Our optics group builds manual positioning stages for aligning fibres and lenses. It needs a micrometer actuator that is set by hand and then trimmed electrically by piezo; operators trim against the measured optical signal.

1. Volume: 500 a year.
2. Hand travel of at least 10 mm, read directly in 0.01 mm. The setting must hold without power or a separate lock.
3. Electrical trim of at least 20 µm on top, at up to 10 Hz, without turning the tip.
4. Our amplifier gives -20 to 150 V and 15 mA peak. It has a screened two-pin push-pull socket, size 00, and stands up to 1.2 m away. Any metal housing round live parts must be earthed through the plug's shell.
5. The stage's springs press on the tip with up to 15 N. Side pull at the tip reaches 4 N.
6. Most stages hold the actuator by either flank against a plate, with two M2.5 cap screws 26 mm apart. Others hold it from below with two M2.5 screws 15 mm apart, about the same middle.
7. The tip pushes a hardened ball on the carriage. The ball is centred 23 mm above the line of the side screws and 7.5 mm off the plate. Its contact point lies 13 to 23 mm ahead of the front screw.
8. Room: 85 mm long, from the tip fully out to the rear end fully back, 38 mm high and 17 mm wide, without the cable.
9. Dry laboratory air, -10 to 70 °C, below 50% humidity. It is wiped with alcohol.
10. Our workshop must be able to change the piezo and cable without taking the plug off the cable.
11. Aim for a works cost of 400 euros, with at most 3,000 euros of tooling.

**Design reasoning**

**What the tip has to do**

Two motions end at one tip: 10 mm by hand and 20 µm by voltage. The springs always push back, so the tip only pushes. I size for 20 N along the spindle and 5 N across it, which leaves a margin over the stated 15 and 4 N. The side pull is worst with the spindle fully out.

**Where the piezo goes**

A piezo stack grows by about 0.1%, so 20 µm needs at least 20 mm of stack. In line with the spindle, that length adds to the head. My 13 mm head sweeps 74 mm; the stack makes it 94 mm and its end pads about 97. Cutting the travel to 10 mm wins back some 9 mm, which still leaves 88 against the 85 allowed.

So the stack lies under the spindle, with its axis 14 mm lower, and moves the whole head. The spindle advances without turning. Pushing the head directly, an 18 mm stack gives 18 µm before losses, which is too little. I use a lever of two: the stack pushes a link at half height and the head rides at the top. That gives 36 µm on paper, and about 30 µm at 150 V after the springs and seats take their share. The price is a softer drive.

**A block that bends instead of sliding**

Slides or pivots would bring play and friction into a trim of 20 µm. Separate leaf springs would need clamping and aligning in every unit. I cut the guide from one block instead: a base with a rear post, two links and an upper bar form a parallelogram on four webs 0.5 mm thick. The bar carries the lug for the head.

The webs also squeeze the stack, because ceramic must not be pulled. Setting the lug 80 µm forward gives an estimated 110 N, or 110/25 = 4.4 MPa on the stack. Over 8.6 mm between hinges, 80 µm turns each web by 9.3 mrad. Along 1.2 mm of web that is 197,000 × 0.5 × 0.0093 / (2 × 1.2), about 380 MPa. With the corners included I estimate 445 MPa at rest, 630 at 150 V and 20 N, and 725 at -20 °C.

Aluminium would give only 110 × 71/197 = 40 N for the same bend, and its larger expansion would take more of that away when warm. I choose 17-4PH stainless aged to H900, which yields near 1,170 MPa. It is milled soft and aged, and the 0.4 mm slots are wire-cut last, so no cutter loads the webs.

**Keeping the ceramic straight**

The link swings as it pushes, so its screw also moves slightly sideways. A rigid seat would bend the stack. Each end therefore has a hardened 440C pad and a ball in a greased 90 degree cup.

The preload screw is M2.5 × 0.2. The setting takes about 48 µm, which is 86 degrees of turn. An ordinary 0.45 mm pitch would leave only 38 degrees to set it in.

The stack is 5 × 5 × 18 mm and 1.8 µF. At 10 Hz over the full 170 V it draws π × 10 × 1.8 µF × 170 = 9.6 mA. A 7 × 7 mm stack of the same build would draw about 19 mA, more than the amplifier gives.

**Getting the cable out again**

The stack's rear cup is in a phosphor bronze abutment, which is also crimped on the cable. A ring plug with M10 × 0.5 thread clamps its flange on a bare shoulder in the post. The ring's 7.8 mm bore passes over the 6.4 mm connector, so stack, abutment and cable come out as one.

The cable's screen is soldered to the abutment, and the clamped flange earths the block. A rubber sleeve eases the cable's bend at the exit.

**The hand drive**

A pitch of 0.5 mm and 50 divisions give 0.01 mm each. The thread's lead angle is under 2 degrees, so it locks itself.

The O1 spindle is 5 mm thick, hardened and ground, with a flat tip for the ball. Its 5.5 mm thread is larger than the shank, so the shank passes through the nut from behind. Guide and nut are one turned stem, bored in one chucking. The guide is 14.7 mm long, with 0.007 mm of play. A brass wear ring closes the slit nut on a cone to take out thread play.

At zero the tip stands 18 mm out of the guide. There 5 N gives 90 N mm, or 7 MPa in the spindle.

A cone-pointed screw locks the stem by wedging on a small flat. A slit, clamped lug would need a cross screw above the bore and would squeeze the guide all round.

**Fitting the plate and the ball**

The base is 15 mm wide, which puts the spindle 7.5 mm off the plate on either flank. The bar is 13 mm wide, so it moves 1 mm clear of the plate. The 14 mm knurl clears it by 0.5 mm. Both side holes are counterbored from both flanks.

**What 500 a year and the tooling limit allow**

Casting or moulding the metal pieces would use up the tooling money. They are turned or milled from bar, and the only mould is a small one for the cable sleeve. Stack, connector and cable are bought. I leave out a position sensor, since operators trim against the optical signal; it would add parts, cores and calibration.

**Order of assembly**

1. Bond the pads to the stack. Thread the cable through the abutment, crimp it, solder the leads and coat the joints.
2. Grease the cups, slide this unit in from the rear and tighten the ring plug.
3. Turn the preload screw until a gauge on the lug shows 80 µm.
4. Snap on the sleeve and fit the connector. Only now, with no bare core in reach and the earth from shell to block tested, cycle the stack; then set the preload again and seal the screw. Any earlier, the drive voltage would lie on open core ends and the block would have no earth through the plug.
5. Build the head: scale sleeve, wear ring, spindle, thimble and cap. Set zero.
6. Put the head in the lug, tighten its screw to 0.3 N m and calibrate.

**Check against the brief**

- Hand travel and reading: met, 13 mm in 0.01 mm divisions.
- Holding without power: met for the hand setting. The trim returns when the voltage goes.
- Trim: estimated 30 µm at 150 V and 24 µm at 120 V, and rated at 25 µm ±20%; to be tested, also at 10 Hz.
- Amplifier: plug and 150 V met, with 1.5 m of cable; the stack's maker must confirm -20 V. The current is 9.6 mA at the rated capacitance, or 11.5 mA with a stack 20% above it; to be tested at full swing, where capacitance rises. Half as much again would make 17 mA, over the 15 allowed; a 120 V swing at 10 Hz would then keep it to 12 mA.
- Earth: a metal path from shell to block; continuity to be tested on each unit.
- Tip loads: met in the spindle, with 7 MPa where hardened O1 bears over 1,000; the hinges are to be tested, once their fatigue at 10 Hz is worked out for wire-cut surfaces.
- Mounting: met from either flank and from below, at 26 and 15 mm about one middle.
- Ball: met. The axis is 23.05 mm above the screws and 7.5 mm off the plate; the tip reaches 11.5 to 24.5 mm ahead of the front screw.
- Room: met, 74.2 × 33.3 × 15 mm.
- Temperature: to be tested. I estimate 65 N of preload left at 80 °C and -20 V.
- Damp and alcohol: the slots are open and only a coating protects the stack; to be tested, once one that resists alcohol is specified.
- Changing piezo and cable: met, as the 7.8 mm ring passes the 6.4 mm connector; the preload must then be set again.
- Cost: not costed; quotes must show the 400 euros, and the 3,000 for tooling, before release. Bar stock, one small mould, bought electrical parts and no sensor serve it.

Weak spots still open: the hinges have no overload stop, and need one. A forward pull of about 65 N on the head lifts the stack off its seats; the buyer must say whether handling can reach that. The preload suits slow trimming, not fast drives. At -20 °C the webs reach 0.62 of yield, just over the 0.6 I aim for; longer webs or less preload must mend that. Past the end of the scale the spindle unscrews completely, which serves oiling but gives no rear stop; that too is a question for the buyer.

design.py (build123d, millimetres) builds the pieces and their assembly, and ends with product, the parts list, where each made piece names the folder of its shop programs. Its other words: bodies: what moves as one, the first standing still; joins: how the copies of a body hold; joints: a tree, each at 0 in the pose drawn; after: joints that move first; stops: copies that meet at the end of a range; cables: drawn only; order: each copy with the way it comes from, and how far; show: about six seconds of the product at work; stands: false if it is held, hung or bolted down; mounted: what a wall, door or bench holds; set: formed after fitting; along: threaded on before the wire is fixed; yearly: how many are made in a year; spec: the ratings, loads, sizes and flows of such a product; harnesses: wires and cables with their ends, holds and runs, cut to length.

FILE: design.py
"""Piezo micrometer actuator: a 13 mm micrometer head on a flexure block that a piezo stack moves by 25 microns +-20%."""
from math import atan2, cos, degrees, radians, sin, sqrt, tan

from build123d import *


# Body, lying on its side: x from the front face, y from the underside, z from the middle plane
REARWARD, FORWARD = (1, 0, 0), (-1, 0, 0)
body_len, body_w = 32, 13
base_h, base_w = 6.5, 15  # screwed down on either side, it keeps the knurl 0.5 off the plate
stack_y, head_y, mid_z = 12.3, 26.3, base_w / 2
bar_h, lug_h = stack_y + body_w / 2, 32.5
lug_len, top_chamfer = 6.5, 0.8
mount_pitch, mount_d, cbore_d, cbore_depth = 26, 2.9, 5.3, 3.5  # for ISO 4762 M2.5, from either side
foot_pitch, foot_thread, foot_depth, foot_csk = 15, 2.5, 4, 2.9  # ISO metric M2.5
mounts = [((body_len + s * mount_pitch) / 2, base_h / 2) for s in (-1, 1)]
feet_x = [(body_len + s * foot_pitch) / 2 for s in (-1, 1)]

# Flexure: base, two triangular links and the upper bar make a parallelogram on four webs, all in one piece.
# The stack pushes the front link at half height, so the lug moves twice as far; the bent webs return it.
slot_w, web, start_hole_d = 0.4, 0.5, 2
flexure_len, fork_pitch = 22.5, 11.2
knee_rise, tip_rise = 3.7, 4.9
flexure_x = flexure_len / 2
tip_reach = flexure_x - web - slot_w / 2
cross_x = flexure_len + slot_w / 2
slots = [
    [(flexure_x, stack_y), (flexure_x + sx * fork_pitch / 2, stack_y),
     (flexure_x + sx * tip_reach, stack_y + sy * knee_rise), (flexure_x + sx * tip_reach, stack_y + sy * tip_rise)]
    for sx in (-1, 1) for sy in (-1, 1)
] + [[(cross_x, stack_y - tip_rise), (cross_x, bar_h + 1)]]

# Metric threads
spindle_thread, ring_thread, plug_thread, screw_thread = 5.5, 8, 10, 3
pitch, foot_thread_pitch = 0.5, 0.45
relief_w, relief_depth = 1.1, 0.35
chip_room, drill_point = 1.5, 140  # drilled beyond a blind thread
tap_lead, tap_room = 1.5, 0.8  # a tap's unfinished turns, and the room between its tip and a flat floor
edge = 0.2  # broken edges

# Piezo drive, from front to rear. The stack is a strut between two greased balls in 90 degree cups:
# they centre it, and it rocks in them as the link swings, so the ceramic stays in compression all over.
# The fine screw is set until a gauge on the lug shows 0.08 (110 N; 65 N are left at 80 C and -20 V), and is then sealed.
preload_thread, preload_pitch, preload_len, preload_key = 2.5, 0.2, 2.6, 1.3
link_t, stack_x = 3, 5.5
stack_w, stack_len, stack_bore = 5, 18, 8.2
bead_len, bead_w, bead_h, bead_x = 2, 1.5, 0.9, 13  # solder beads on the side electrodes, coated after soldering
pad_d, front_pad_t, rear_pad_t, lead_slot_w = 7.8, 1.8, 1.2, 2
recess_d, recess_depth = 7.25, 0.3  # centres the corners of the stack's passive ends, 5 +-0.1 square
front_ball_r, front_cup_d, rear_ball_r, rear_cup_d = 1, 1.7, 2, 3.2  # the larger ball holds against the screw's twist
front_pad_x, rear_pad_x = stack_x - front_pad_t, stack_x + stack_len
preload_x = front_pad_x + front_cup_d / 2 - front_ball_r * sqrt(2) - preload_len
lead_z = (stack_w + bead_h) / 2

# The abutment carries the rear cup, encloses the leads and is crimped on the cable. The plug turns round it,
# and clamps its flange on a bare shoulder in the post: that takes the thrust, and bonds the body to the screen.
post_depth, flange_d, flange_t = 7, 9.4, 2
abutment_d, plug_bore, plug_gap = 7.7, 7.8, 0.2  # the plug passes over sleeve and connector
lead_hole_d, window_from, window_len, window_w = 1.1, 2.5, 5, 3
tail_d, tail_bore, tail_len, barb_d, barb_len = 3.2, 2.3, 4.5, 3.6, 1
crimp_d, crimp_bore, crimp_from, crimp_len = 3, 2, 1, 2
plug_head_d, plug_head_len = 11, 1.3
plug_flats, plug_angle = 10, 130  # for an open spanner
abutment_x = body_len - post_depth
plug_x = abutment_x + flange_t
plug_reach = body_len + plug_gap - plug_x
plug_len = plug_reach + plug_head_len
plug_tap_depth = post_depth - tap_room
tail_from = flange_t + plug_len
abutment_len = tail_from + tail_len
rear_ball_x = abutment_x + rear_cup_d / 2 - rear_ball_r * sqrt(2) - rear_pad_x

# Cable
cable_d = 2.2  # two cores and a screen
outlet_d, outlet_tip_d, outlet_len, outlet_taper_len = 5.2, 3.5, 10, 5  # the rubber sleeve eases its bend
connector_d, connector_len, connector_end_d, connector_end_len, pin_pitch = 6.4, 26, 4.8, 7, 1.4
cable_len, lead_len, earth_len = 1500, 14.1, 5
coil_x, coil_r, coil_turns, coil_rise = 105, 21.5, 10.5, 2.3
connector_at = (coil_x - 18, stack_y - 2 * coil_r, connector_d / 2)

# Micrometer head: 26 turns, 50 divisions of 0.01. Past the end of the scale the spindle unscrews for oiling.
travel, reading = 13, 8
overtravel = 0.5  # a turn past zero before the thimble bottoms
stem_d, stem_nose, stem_chamfer = 9.5, 3.5, 0.4  # standard 9.5 h6 micrometer stem, in a honed bore
stem_play, spindle_play, sleeve_play, hub_play = 0.008, 0.007, 0.03, 0.03  # each guide is honed to its own spindle
sleeve_d, sleeve_zero = 10.5, 2.2
sleeve_bore, sleeve_len, barrel_len = 9, 16.5, 12
thimble_d, thimble_len, bevel_d, bevel_len = 13, 27.5, 11.3, 3.5
knurl_d, knurl_len, knurl_chamfer = 14, 13, 0.5
knurl_starts, knurl_pitch, knurl_depth, knurl_root, knurl_vee = 40, 2, 0.3, 0.2, 120  # in a section along the axis
thimble_bore, thimble_depth = 10.7, 24
cap_d, cap_len, cap_slot, cap_angle = 9, 3, 1, 20
cap_stud, cap_tap_depth = 5.5, 6.5
spindle_d, spindle_out = 5, 13.5
shank_len, neck_d, neck_w = 33, 4.7, 1.5
hub_d, hub_len = 4.2, 3  # the thimble is set to zero here, and the cap clamps it to the shoulder with 1300 N
nut_depth, nut_csk, nut_tip_d, nut_cone_len, nut_cone_angle = 21, 5.7, 6.6, 2, 10
slit_w, slit_len, ring_travel = 0.5, 13, 0.8  # the wear ring closes the nut's four fingers on the spindle
ring_d, ring_len, ring_thread_len, ring_setback = 10, 7.5, 4, 0.5
ring_tap_depth = ring_thread_len + tap_lead
ring_core_depth = ring_tap_depth + tap_room
divisions, tick_w, tick_depth = 50, 0.2, 0.1
thimble_ticks, sleeve_ticks, index_angle = (1.8, 2.6), (15, 22), -108  # short and long: lengths, and degrees of arc
thimble_x = lug_len + sleeve_zero + reading
cap_x = thimble_x + thimble_len
nut_end_x = thimble_x + thimble_depth - reading - overtravel
ring_x = nut_end_x - ring_setback - ring_len
stem_len = stem_nose + nut_end_x
barrel_from = stem_nose + lug_len
barrel_to = barrel_from + barrel_len
ring_thread_from = stem_nose + ring_x - ring_travel
ring_thread_to = ring_thread_from + ring_thread_len
shoulder_at = spindle_out + thimble_x + thimble_depth
spindle_len = shoulder_at + hub_len
bevel_angle = degrees(atan2((thimble_d - bevel_d) / 2, bevel_len))

# The stem screw is tangent to the lug's bore. Its 60 degree point wedges on a flat sunk into the stem, to both sides of
# the flat's middle, so a twist either way tightens it. The flat's front wall lies against the point and takes the thrust.
# It is tightened to 0.3 N m, which leaves the spindle free in its guide.
clamp_at = (lug_len / 2, head_y - stem_d / 2)
clamp_depth, clamp_len, clamp_key, clamp_tip_d, clamp_slope = 6, 4.5, 1.5, 0.7, 30
flat_r, flat_w, flat_shift = 4.4, 2, 0.1
flat_x = stem_nose + clamp_at[0] + flat_shift
clamp_cone_len = (screw_thread - clamp_tip_d) / 2 / tan(radians(clamp_slope))
clamp_top = (flat_r - (stem_d - clamp_tip_d) / 2 * cos(radians(clamp_slope))) / sin(radians(clamp_slope)) + clamp_len


def nut_cone_d(back):
    """Diameter of the nut's cone so far from its end."""
    return nut_tip_d + 2 * back * tan(radians(nut_cone_angle))


# Turned outlines, from front to rear: (x, diameter)
stem_outline = [
    (0, stem_d - stem_play - 2 * stem_chamfer), (stem_chamfer, stem_d - stem_play), (barrel_from, stem_d - stem_play),
    (barrel_from, sleeve_bore - sleeve_play), (barrel_to - 2 * edge, sleeve_bore - sleeve_play), (barrel_to, sleeve_bore - edge),
    (barrel_to, ring_thread), (ring_thread_to - relief_depth, ring_thread), (ring_thread_to, nut_cone_d(nut_cone_len)),
    (stem_len - nut_cone_len, nut_cone_d(nut_cone_len)), (stem_len, nut_tip_d)]
spindle_outline = [
    (0, spindle_d - spindle_play - 2 * edge), (edge, spindle_d - spindle_play), (shank_len + neck_w, spindle_d - spindle_play),
    (shank_len + neck_w + relief_depth, spindle_thread), (shoulder_at, spindle_thread),
    (shoulder_at, hub_d - hub_play), (spindle_len, hub_d - hub_play)]
thimble_outline = [
    (0, bevel_d), (bevel_len, thimble_d), (thimble_len - knurl_len, thimble_d), (thimble_len - knurl_len + knurl_chamfer, knurl_d),
    (thimble_len - knurl_chamfer, knurl_d), (thimble_len, knurl_d - 2 * knurl_chamfer)]
ring_cone = [(ring_core_depth, nut_cone_d(ring_setback + ring_len - ring_core_depth)), (ring_len, nut_cone_d(ring_setback))]
cap_outline = [
    (0, screw_thread - 2 * relief_depth), (relief_depth, screw_thread), (cap_stud, screw_thread), (cap_stud, cap_d),
    (cap_stud + cap_len - edge, cap_d), (cap_stud + cap_len, cap_d - 2 * edge)]
plug_outline = [
    (0, plug_thread - 2 * relief_depth), (relief_depth, plug_thread), (plug_reach, plug_thread), (plug_reach, plug_head_d - 2 * edge),
    (plug_reach + edge, plug_head_d), (plug_len - edge, plug_head_d), (plug_len, plug_head_d - 2 * edge)]
tail_outline = [(0, tail_d), (tail_len - barb_len, tail_d), (tail_len - barb_len, barb_d), (tail_len - barb_len + edge, barb_d), (tail_len, tail_d)]
abutment_outline = [
    (0, flange_d), (flange_t, flange_d), (flange_t, abutment_d), (tail_from - edge, abutment_d), (tail_from, abutment_d - 2 * edge),
    *[(tail_from + x, d) for x, d in tail_outline]]
outlet_outline = [(0, outlet_d), (outlet_len - outlet_taper_len, outlet_d - edge), (outlet_len, outlet_tip_d)]
preload_outline = [
    (0, preload_thread - 2 * edge), (edge, preload_thread), (preload_len - edge, preload_thread), (preload_len, 2 * front_ball_r)]
clamp_outline = [
    (0, screw_thread - 2 * edge), (edge, screw_thread), (clamp_len - clamp_cone_len, screw_thread), (clamp_len, clamp_tip_d)]


def plain_outline(d, length):
    """A cylinder with both edges broken."""
    return [(0, d - 2 * edge), (edge, d), (length - edge, d), (length, d - 2 * edge)]


def turn(outline, mode=Mode.ADD):
    """Revolves an outline about the x axis."""
    with BuildSketch(mode=Mode.PRIVATE) as half:
        Polygon((outline[-1][0], 0), *[(x, d / 2) for x, d in reversed(outline)], (outline[0][0], 0), align=None)
    revolve(half.sketch, Axis.X, mode=mode)


def groove(x, width, d):
    """An outside groove from x on, down to diameter d."""
    with BuildSketch(Plane.YZ.offset(x), mode=Mode.PRIVATE) as ring:
        Circle(d)
        Circle(d / 2, mode=Mode.SUBTRACT)
    extrude(ring.sketch, width, mode=Mode.SUBTRACT)


def hole(at, way, d, depth, point=180):
    """A hole of full diameter to its depth, ending flat or in the drill's point."""
    plane = Plane(at, z_dir=way)
    with BuildSketch(Plane(at, x_dir=way, z_dir=plane.x_dir), mode=Mode.PRIVATE) as half:
        Polygon((0, 0), (depth + d / 2 / tan(radians(point / 2)), 0), (depth, d / 2), (0, d / 2), align=None)
    revolve(half.sketch, Axis(at, way), mode=Mode.SUBTRACT)


def tapped_hole(at, way, d, depth, thread_pitch=pitch):
    hole(at, way, d - thread_pitch, depth + chip_room, drill_point)
    hole(at, way, d, depth)


def countersink(at, way, d):
    """A 90 degree cone, d across at its mouth."""
    with Locations(Plane(at, z_dir=way)):
        Cone(d / 2, 0, d / 2, align=(Align.CENTER, Align.CENTER, Align.MIN), mode=Mode.SUBTRACT)


def ball_end(x, r):
    """Half a ball about x on the axis, facing rearward."""
    with Locations(Plane.YZ.offset(x)):
        Sphere(r, arc_size1=0, align=None)


def hex_socket(key):
    """A socket from x = 0, as deep as it is wide, over its drilled hole."""
    hole((0, 0, 0), REARWARD, key, key + 2 * edge, drill_point)
    with BuildSketch(Plane.YZ, mode=Mode.PRIVATE) as hexagon:
        RegularPolygon(key / 2, 6, major_radius=False)
    extrude(hexagon.sketch, key, mode=Mode.SUBTRACT)


def make_body():
    with BuildPart() as body:
        for height, length in ((bar_h, body_len), (lug_h, lug_len)):
            with BuildSketch(Plane.YZ) as section:
                Rectangle(height, body_w, align=(Align.MIN, Align.CENTER))
                chamfer(section.vertices().group_by(Axis.X)[-1], top_chamfer)
            extrude(amount=length)
        Box(body_len, base_h, base_w, align=(Align.MIN, Align.MIN, Align.CENTER))
        # Mounting holes
        for x, y in mounts:
            hole((x, y, base_w / 2), (0, 0, -1), mount_d, base_w)
            for side in (-1, 1):
                hole((x, y, side * base_w / 2), (0, 0, -side), cbore_d, cbore_depth)
        for x in feet_x:
            tapped_hole((x, 0, 0), (0, 1, 0), foot_thread, foot_depth, foot_thread_pitch)
            with Locations(Plane((x, 0, 0), z_dir=(0, -1, 0))):
                CounterSinkHole(foot_thread / 2, foot_csk / 2, foot_depth, 90)
        # Seat of the micrometer head, and its screw
        hole((0, head_y, 0), REARWARD, stem_d, lug_len)
        tapped_hole((*clamp_at, body_w / 2), (0, 0, -1), screw_thread, clamp_depth)
        # Room for the stack, with the threads of the plug and the preload screw
        hole((body_len, stack_y, 0), FORWARD, stack_bore, body_len - link_t)
        hole((body_len, stack_y, 0), FORWARD, plug_thread - pitch, post_depth)
        hole((body_len, stack_y, 0), FORWARD, plug_thread, plug_tap_depth)
        countersink((body_len, stack_y, 0), FORWARD, plug_thread + edge)
        with Locations(Plane((0, stack_y, 0), z_dir=FORWARD)):
            CounterSinkHole(preload_thread / 2, foot_csk / 2, link_t, 90)
        # Wire-cut slots and their start hole
        with BuildSketch():
            for path in slots:
                for a, b in zip(path, path[1:]):
                    SlotCenterPoint((Vector(a) + Vector(b)) / 2, b, slot_w)
            with Locations((flexure_x, stack_y)):
                Circle(start_hole_d / 2)
        extrude(amount=base_w, both=True, mode=Mode.SUBTRACT)
    return body.part


def make_stem():
    with BuildPart() as stem:
        turn(stem_outline)
        groove(barrel_to, ring_thread_from - barrel_to, ring_thread - 2 * relief_depth)
        hole((0, 0, 0), REARWARD, spindle_d, stem_len)  # guides the spindle, and is the core of the nut
        hole((stem_len, 0, 0), FORWARD, spindle_thread, nut_depth)
        countersink((stem_len, 0, 0), FORWARD, nut_csk)
        with Locations((stem_len, 0, 0)):
            Box(2 * slit_len, stem_d, slit_w, mode=Mode.SUBTRACT)
            Box(2 * slit_len, slit_w, stem_d, mode=Mode.SUBTRACT)
        with Locations((flat_x, 0, flat_r)):
            Box(flat_w, stem_d, stem_d, align=(Align.CENTER, Align.CENTER, Align.MIN), mode=Mode.SUBTRACT)
    return stem.part


def make_wear_ring():
    with BuildPart() as ring:
        turn(plain_outline(ring_d, ring_len))
        hole((0, 0, 0), REARWARD, ring_thread - pitch, ring_core_depth)
        hole((0, 0, 0), REARWARD, ring_thread, ring_tap_depth)
        turn(ring_cone, Mode.SUBTRACT)
    return ring.part


def sleeve_marks():
    """Place and arc of each tick: millimetres on one side of the index line, halves on the other."""
    return [(sleeve_zero + i * pitch, sleeve_ticks[i % 10 == 0] * (1 if i % 2 else -1)) for i in range(round(travel / pitch) + 1)]


def make_scale_sleeve():
    r = sleeve_d / 2
    vee = [(0, r - tick_depth), (tick_w, r + tick_depth), (-tick_w, r + tick_depth)]
    with BuildPart() as sleeve:
        turn(plain_outline(sleeve_d, sleeve_len))
        hole((0, 0, 0), REARWARD, sleeve_bore, sleeve_len)
        with BuildSketch(Plane.ZY.offset(pitch - sleeve_zero)):  # index line
            Polygon(*vee, align=None)
        extrude(amount=-travel - 2 * pitch, mode=Mode.SUBTRACT)
        for x, arc in sleeve_marks():
            with BuildSketch(Plane.XZ.rotated((min(arc, 0), 0, 0))), Locations((x, 0)):
                Polygon(*vee, align=None)
            revolve(axis=Axis.X, revolution_arc=abs(arc), mode=Mode.SUBTRACT)
    return sleeve.part


def make_spindle():
    with BuildPart() as spindle:
        turn(spindle_outline)
        groove(shank_len, neck_w, neck_d)
        tapped_hole((spindle_len, 0, 0), FORWARD, screw_thread, cap_tap_depth)
    return spindle.part


def knurl_diamond():
    """One point of the knurl, as right-hand and left-hand grooves leave it."""
    with BuildPart() as diamond:
        for depth in (knurl_depth + 0.03, 0):
            r = knurl_d / 2 - depth
            length = knurl_pitch - knurl_root - 2 * (knurl_depth - depth) * tan(radians(knurl_vee / 2))
            width = length / knurl_pitch * r * radians(360 / knurl_starts)
            with BuildSketch(Plane.XY.offset(r)):
                Polygon((length / 2, 0), (0, width / 2), (-length / 2, 0), (0, -width / 2), align=None)
        loft(ruled=True)
    return diamond.part


def make_thimble():
    diamond = knurl_diamond()
    with BuildPart() as thimble:
        turn([(0, knurl_d - 2 * knurl_depth), (thimble_len, knurl_d - 2 * knurl_depth)])
        with Locations([Rot(360 * (i + row / 2) / knurl_starts, 0, 0) * Pos(thimble_len - row * knurl_pitch / 2)
                        for row in range(round(2 * knurl_len / knurl_pitch) + 1) for i in range(knurl_starts)]):
            add(diamond)
        turn(thimble_outline, Mode.INTERSECT)
        hole((0, 0, 0), REARWARD, thimble_bore, thimble_depth)
        hole((0, 0, 0), REARWARD, hub_d, thimble_len)
        on_bevel = Pos(0, 0, bevel_d / 2) * Rot(0, -bevel_angle, 0)
        for length, every in zip(thimble_ticks, (1, 5)):
            with Locations([Rot(360 * i / divisions, 0, 0) * on_bevel for i in range(0, divisions, every)]):
                Box(2 * length, tick_w, 2 * tick_depth, mode=Mode.SUBTRACT)
    return thimble.part


def make_end_cap():
    with BuildPart() as cap:
        turn(cap_outline)
        groove(cap_stud - relief_w, relief_w, screw_thread - 2 * relief_depth)
        with Locations((cap_stud + cap_len, 0, 0)):
            Box(2 * cap_slot, 2 * cap_d, cap_slot, mode=Mode.SUBTRACT)
    return cap.part


def make_preload_screw():
    with BuildPart() as screw:
        turn(preload_outline)
        ball_end(preload_len, front_ball_r)
        hex_socket(preload_key)
    return screw.part


def make_front_pad():
    with BuildPart() as pad:
        turn([(0, pad_d), (front_pad_t + recess_depth, pad_d)])
        hole((front_pad_t, 0, 0), REARWARD, recess_d, recess_depth)
        countersink((0, 0, 0), REARWARD, front_cup_d)
    return pad.part


def make_rear_pad():
    with BuildPart() as pad:
        turn([(-recess_depth, pad_d), (rear_pad_t, pad_d)])
        hole((0, 0, 0), FORWARD, recess_d, recess_depth)
        ball_end(rear_ball_x, rear_ball_r)
        with BuildSketch(Plane.YZ), PolarLocations(stack_w / 2 + lead_slot_w, 2, 90):  # ways for the two leads
            SlotOverall(2 * lead_slot_w, lead_slot_w)
        extrude(amount=rear_pad_t, both=True, mode=Mode.SUBTRACT)
    return pad.part


def make_abutment(crimped=True):
    with BuildPart() as abutment:
        turn(abutment_outline)
        countersink((0, 0, 0), REARWARD, rear_cup_d)
        for z in (-lead_z, lead_z):
            hole((0, 0, z), REARWARD, lead_hole_d, window_from + window_w / 2)
        hole((abutment_len, 0, 0), FORWARD, tail_bore, abutment_len - window_from - window_len / 2)
        with BuildSketch(), Locations((window_from + window_len / 2, 0)):  # the cores part here, and the screen is soldered
            SlotOverall(window_len, window_w)
        extrude(amount=abutment_d, both=True, mode=Mode.SUBTRACT)
        if crimped:
            groove(tail_from + crimp_from, crimp_len, crimp_d)
            with BuildSketch(Plane.YZ.offset(tail_from + crimp_from)):
                Circle(tail_bore / 2)
                Circle(crimp_bore / 2, mode=Mode.SUBTRACT)
            extrude(amount=crimp_len)
    return abutment.part


def make_rear_plug():
    with BuildPart() as plug:
        turn(plug_outline)
        groove(plug_reach - relief_w, relief_w, plug_thread - 2 * relief_depth)
        hole((0, 0, 0), REARWARD, plug_bore, plug_len)
        with BuildSketch(Plane.YZ.offset(plug_len)), PolarLocations(plug_head_d / 2, 2):
            Rectangle(plug_head_d - plug_flats, plug_head_d)
        extrude(amount=-plug_head_len, mode=Mode.SUBTRACT)
    return plug.part


def make_cable_sleeve():
    with BuildPart() as sleeve:
        turn(outlet_outline)
        turn(tail_outline, Mode.SUBTRACT)
        hole((0, 0, 0), REARWARD, cable_d, outlet_len)
    return sleeve.part


def make_piezo_stack():
    with BuildPart() as stack:
        Box(stack_len, stack_w, stack_w, align=(Align.MIN, Align.CENTER, Align.CENTER))
        with Locations((bead_x, 0, 0)):
            Box(bead_len, bead_w, stack_w + 2 * bead_h)
    return stack.part


def make_stem_screw():
    with BuildPart() as screw:
        turn(clamp_outline)
        hex_socket(clamp_key)
    return screw.part


def make_connector():
    grip_to = connector_len - connector_end_len
    with BuildPart() as connector:
        turn(plain_outline(connector_end_d, connector_len))
        turn([(x + connector_end_len, d) for x, d in plain_outline(connector_d, grip_to - connector_end_len)])
        for i in range(1, 4):  # grip rings
            groove(connector_end_len + 2 * i, 2 * edge, connector_d - 2 * edge)
        with BuildSketch(Plane.YZ.offset(grip_to)):  # the shell round the two pins
            Circle(connector_end_d / 2 - 2 * edge)
            with PolarLocations(pin_pitch / 2, 2):
                Circle(edge, mode=Mode.SUBTRACT)
        extrude(amount=connector_end_len, mode=Mode.SUBTRACT)
    return connector.part


def on_head(x):
    return [x, head_y, mid_z]


def on_stack(x, dz=0):
    return [x, stack_y, mid_z + dz]


def cable_coil():
    """Points on the coiled cable, from the top turn down to the floor."""
    return [[coil_x + coil_r * sin(radians(a)), stack_y - coil_r * (1 - cos(radians(a))), coil_rise * (coil_turns - a / 360) + cable_d]
            for a in range(0, round(360 * coil_turns) + 1, 20)]


def thread(male, d, start, end, y=0, lead=pitch):
    return {"male": male, "d": d, "pitch": lead, "from": [start, y, 0], "to": [end, y, 0]}


if __name__ == "__main__":
    assembly = Compound(children=[
        Location((0, 0, mid_z)) * make_body(),  # Body-1
        Location(on_stack(preload_x)) * make_preload_screw(),  # Preload screw-1
        Location(on_stack(front_pad_x)) * make_front_pad(),  # Front pad-1
        Location(on_stack(stack_x)) * make_piezo_stack(),  # Piezo stack-1
        Location(on_stack(rear_pad_x)) * make_rear_pad(),  # Rear pad-1
        Location(on_stack(abutment_x)) * make_abutment(),  # Abutment-1
        Location(on_stack(plug_x), (plug_angle, 0, 0)) * make_rear_plug(),  # Rear plug-1
        Location(on_stack(abutment_x + tail_from)) * make_cable_sleeve(),  # Cable sleeve-1
        Location(connector_at, (0, 0, 180)) * make_connector(),  # Connector-1
        Location(on_head(-stem_nose), (90 - clamp_slope, 0, 0)) * make_stem(),  # Stem-1
        Location(on_head(lug_len), (index_angle, 0, 0)) * make_scale_sleeve(),  # Scale sleeve-1
        Location(on_head(ring_x)) * make_wear_ring(),  # Wear ring-1
        Location(on_head(-spindle_out)) * make_spindle(),  # Spindle-1
        Location(on_head(thimble_x)) * make_thimble(),  # Thimble-1
        Location(on_head(cap_x - cap_stud), (cap_angle, 0, 0)) * make_end_cap(),  # End cap-1
        Location((*clamp_at, mid_z + clamp_top), (0, 90, 0)) * make_stem_screw(),  # Stem screw-1
    ])

per_mm = 360 / pitch
lead_x, window_x = stack_x + bead_x - edge, abutment_x + window_from
crimp_x = abutment_x + tail_from + crimp_from + crimp_len / 2
product = {
    "name": "Piezo micrometer actuator",
    "yearly": 500,
    "pieces": {
        "Body": {"folder": "body", "material": "stainless steel 17-4PH", "finish": "nickel",
                 "threads": [thread(False, plug_thread, body_len, body_len - plug_tap_depth, stack_y),
                             thread(False, preload_thread, 0, link_t, stack_y, preload_pitch),
                             {"male": False, "d": screw_thread, "pitch": pitch,
                              "from": [*clamp_at, body_w / 2], "to": [*clamp_at, body_w / 2 - clamp_depth]},
                             *[{"male": False, "d": foot_thread, "pitch": foot_thread_pitch, "from": [x, 0, 0], "to": [x, foot_depth, 0]}
                               for x in feet_x]]},
        "Front pad": {"folder": "front_pad", "material": "stainless steel 440C", "finish": "stainless steel"},
        "Rear pad": {"folder": "rear_pad", "material": "stainless steel 440C", "finish": "stainless steel"},
        "Rear plug": {"folder": "rear_plug", "material": "free-cutting steel 11SMnPb30", "finish": "nickel",
                      "threads": [thread(True, plug_thread, 0, plug_reach - relief_w)]},
        "Abutment": {"folder": "abutment", "material": "phosphor bronze", "finish": "bronze", "set": True},
        "Cable sleeve": {"folder": "cable_sleeve", "material": "rubber EPDM", "finish": "black rubber"},
        "Stem": {"folder": "stem", "material": "free-cutting steel 11SMnPb30", "finish": "blackened steel",
                 "threads": [thread(False, spindle_thread, stem_len, stem_len - nut_depth),
                             thread(True, ring_thread, ring_thread_from, ring_thread_to)]},
        "Wear ring": {"folder": "wear_ring", "material": "brass C360", "finish": "brass",
                      "threads": [thread(False, ring_thread, 0, ring_tap_depth)]},
        "Scale sleeve": {"folder": "scale_sleeve", "material": "free-cutting steel 11SMnPb30", "finish": "satin chrome"},
        "Spindle": {"folder": "spindle", "material": "tool steel O1", "finish": "steel",
                    "threads": [thread(True, spindle_thread, shank_len + neck_w, shoulder_at),
                                thread(False, screw_thread, spindle_len, spindle_len - cap_tap_depth)]},
        "Thimble": {"folder": "thimble", "material": "brass C360", "finish": "satin chrome"},
        "End cap": {"folder": "end_cap", "material": "alloy steel 42CrMo4", "finish": "satin chrome",
                    "threads": [thread(True, screw_thread, 0, cap_stud - relief_w)]},
        "Preload screw": {"folder": "preload_screw", "material": "stainless steel 420", "finish": "stainless steel",
                          "threads": [thread(True, preload_thread, 0, preload_len, lead=preload_pitch)]},
        "Stem screw": {"folder": "stem_screw", "material": "stainless steel 420", "finish": "stainless steel",
                       "threads": [thread(True, screw_thread, 0, clamp_len - clamp_cone_len)]},
        "Piezo stack": {"bought": "multilayer piezo stack 5 x 5 x 18, 150 V, 1.8 uF, 18 um", "material": "ceramic PZT",
                        "finish": "dark grey paint", "grams": 3.5},
        "Connector": {"bought": "screened two-pin push-pull cable plug, size 00, 250 V", "material": "brass", "finish": "satin chrome",
                      "grams": 3},
    },
    "bodies": {"frame": ["Body-1"], "spindle": ["Spindle-1", "Thimble-1", "End cap-1"]},
    "joins": [
        ["Front pad-1", "Piezo stack-1", "glue"], ["Rear pad-1", "Piezo stack-1", "glue"],
        ["Cable sleeve-1", "Abutment-1", "snap"],
        ["Scale sleeve-1", "Stem-1", "glue"],
        # These four are screwed in, with a thread locker that a tool can undo
        ["Preload screw-1", "Body-1", "glue"], ["Rear plug-1", "Body-1", "glue"],
        ["Stem screw-1", "Body-1", "glue"], ["End cap-1", "Spindle-1", "glue"]],
    "joints": [
        # The thread locks itself (lead angle 1.8 degrees). Behind the end of the scale the spindle screws right out
        {"name": "coarse", "type": "screw", "on": "frame", "moves": "spindle", "at": on_head(nut_end_x), "axis": FORWARD,
         "pitch": pitch, "range": [(reading - travel) * per_mm, (reading + overtravel) * per_mm]}],
    "stops": [{"joint": "coarse", "at": (reading + overtravel) * per_mm, "between": ["Thimble-1", "Stem-1"]}],
    "harnesses": [{
        "name": "Drive", "after": "@stack",
        "ends": {
            "plus": {"on": "Piezo stack-1", "by": "solder", "at": on_stack(lead_x, lead_z), "out": REARWARD},
            "minus": {"on": "Piezo stack-1", "by": "solder", "at": on_stack(lead_x, -lead_z), "out": REARWARD},
            # The screen carries no working current: it earths the body from the plug's shell.
            "earth": {"on": "Abutment-1", "by": "solder", "at": [window_x + window_w / 2, stack_y + tail_bore / 2, mid_z + lead_z],
                      "out": [0, 0, -1]},
            # The jacket ends here; the two cores and the screen's drain wire go on without a splice.
            "strip": {"by": "strip", "at": on_stack(window_x + window_len), "along": REARWARD, "row": [0, 0, -1], "pitch": cable_d / 3},
            # 1 and 2 are the plug's pins, and its shell counts as 3
            "amp": {"on": "Connector-1", "drawn": "Connector-1", "by": "push-pull 3", "at": connector_at, "out": REARWARD,
                    "after": "Connector-1", "fitted_in_place": True}},
        "holds": {"crimp": {"by": "Abutment-1", "at": on_stack(crimp_x), "along": REARWARD}},
        "runs": [["plus", lead_len, on_stack(abutment_x, lead_z), on_stack(window_x, lead_z), "strip"],
                 ["minus", lead_len, on_stack(abutment_x, -lead_z), on_stack(window_x, -lead_z), "strip"],
                 ["earth", earth_len, "strip"],
                 ["strip", crimp_x - window_x - window_len, "crimp"],
                 {"via": ["crimp", cable_len, *cable_coil(), "amp"], "dressed": True}],
        "wires": [["+150V", "plus.1", "strip.1", "AWG30 red PTFE", 0.01], ["PE", "earth.1", "strip.2", "AWG30 green-yellow PTFE"],
                  ["0V", "minus.1", "strip.3", "AWG30 black PTFE", 0.01]],
        "cables": [{"kind": "2x0.05 screened cable, PUR jacket, 300 V", "d": cable_d, "from": "strip", "to": "amp",
                    "cores": [["+150V", "1", "1", "red", 0.01], ["0V", "3", "2", "black", 0.01], ["PE", "2", "3", "screen"]]}]}],
    "order": [
        {"put": ["Body-1"]},
        {"group": "stack", "steps": [
            {"put": ["Piezo stack-1"]},
            {"put": ["Front pad-1"], "from": FORWARD, "travel": 5},
            {"put": ["Rear pad-1"], "from": REARWARD, "travel": 5},
            {"put": ["Abutment-1"], "from": REARWARD, "travel": 5}]},
        {"put": ["@stack"], "from": REARWARD, "travel": 32},
        {"put": ["Rear plug-1"], "from": REARWARD, "travel": 10},
        {"put": ["Preload screw-1"], "from": FORWARD, "travel": 8},
        {"put": ["Cable sleeve-1"], "from": REARWARD, "travel": 8},
        {"put": ["Connector-1"], "from": FORWARD, "travel": 10},
        {"group": "head", "steps": [
            {"put": ["Stem-1"]},
            {"put": ["Scale sleeve-1"], "from": REARWARD, "travel": 30},
            {"put": ["Wear ring-1"], "from": REARWARD, "travel": 10},
            {"put": ["Spindle-1"], "from": REARWARD, "travel": 50},
            {"put": ["Thimble-1"], "from": REARWARD, "travel": 30},
            {"put": ["End cap-1"], "from": REARWARD, "travel": 10}]},
        {"put": ["@head"], "from": REARWARD, "travel": 60},
        {"put": ["Stem screw-1"], "from": [0, 0, 1], "travel": 8}],
    "show": [
        {"move": {"coarse": reading * per_mm}, "seconds": 2},
        {"move": {"coarse": (reading - travel) * per_mm}, "seconds": 3},
        {"move": {"coarse": 0}, "seconds": 1.5}],
    "stands": False,
    "mounted": ["Body-1"],
    "spec": {
        "grams": 100, "volts": 150, "watts": 0.05, "range_c": [-20, 80],
        "mates": [["Body-1", "M2.5"], ["Body-1", f"holes {mount_pitch}"]],
        "loads": [{"on": "Spindle-1", "newtons": 20, "way": REARWARD, "at": on_head(-spindle_out)},
                  {"on": "Spindle-1", "newtons": 5, "way": [0, -1, 0], "at": on_head(-spindle_out)}]},
}
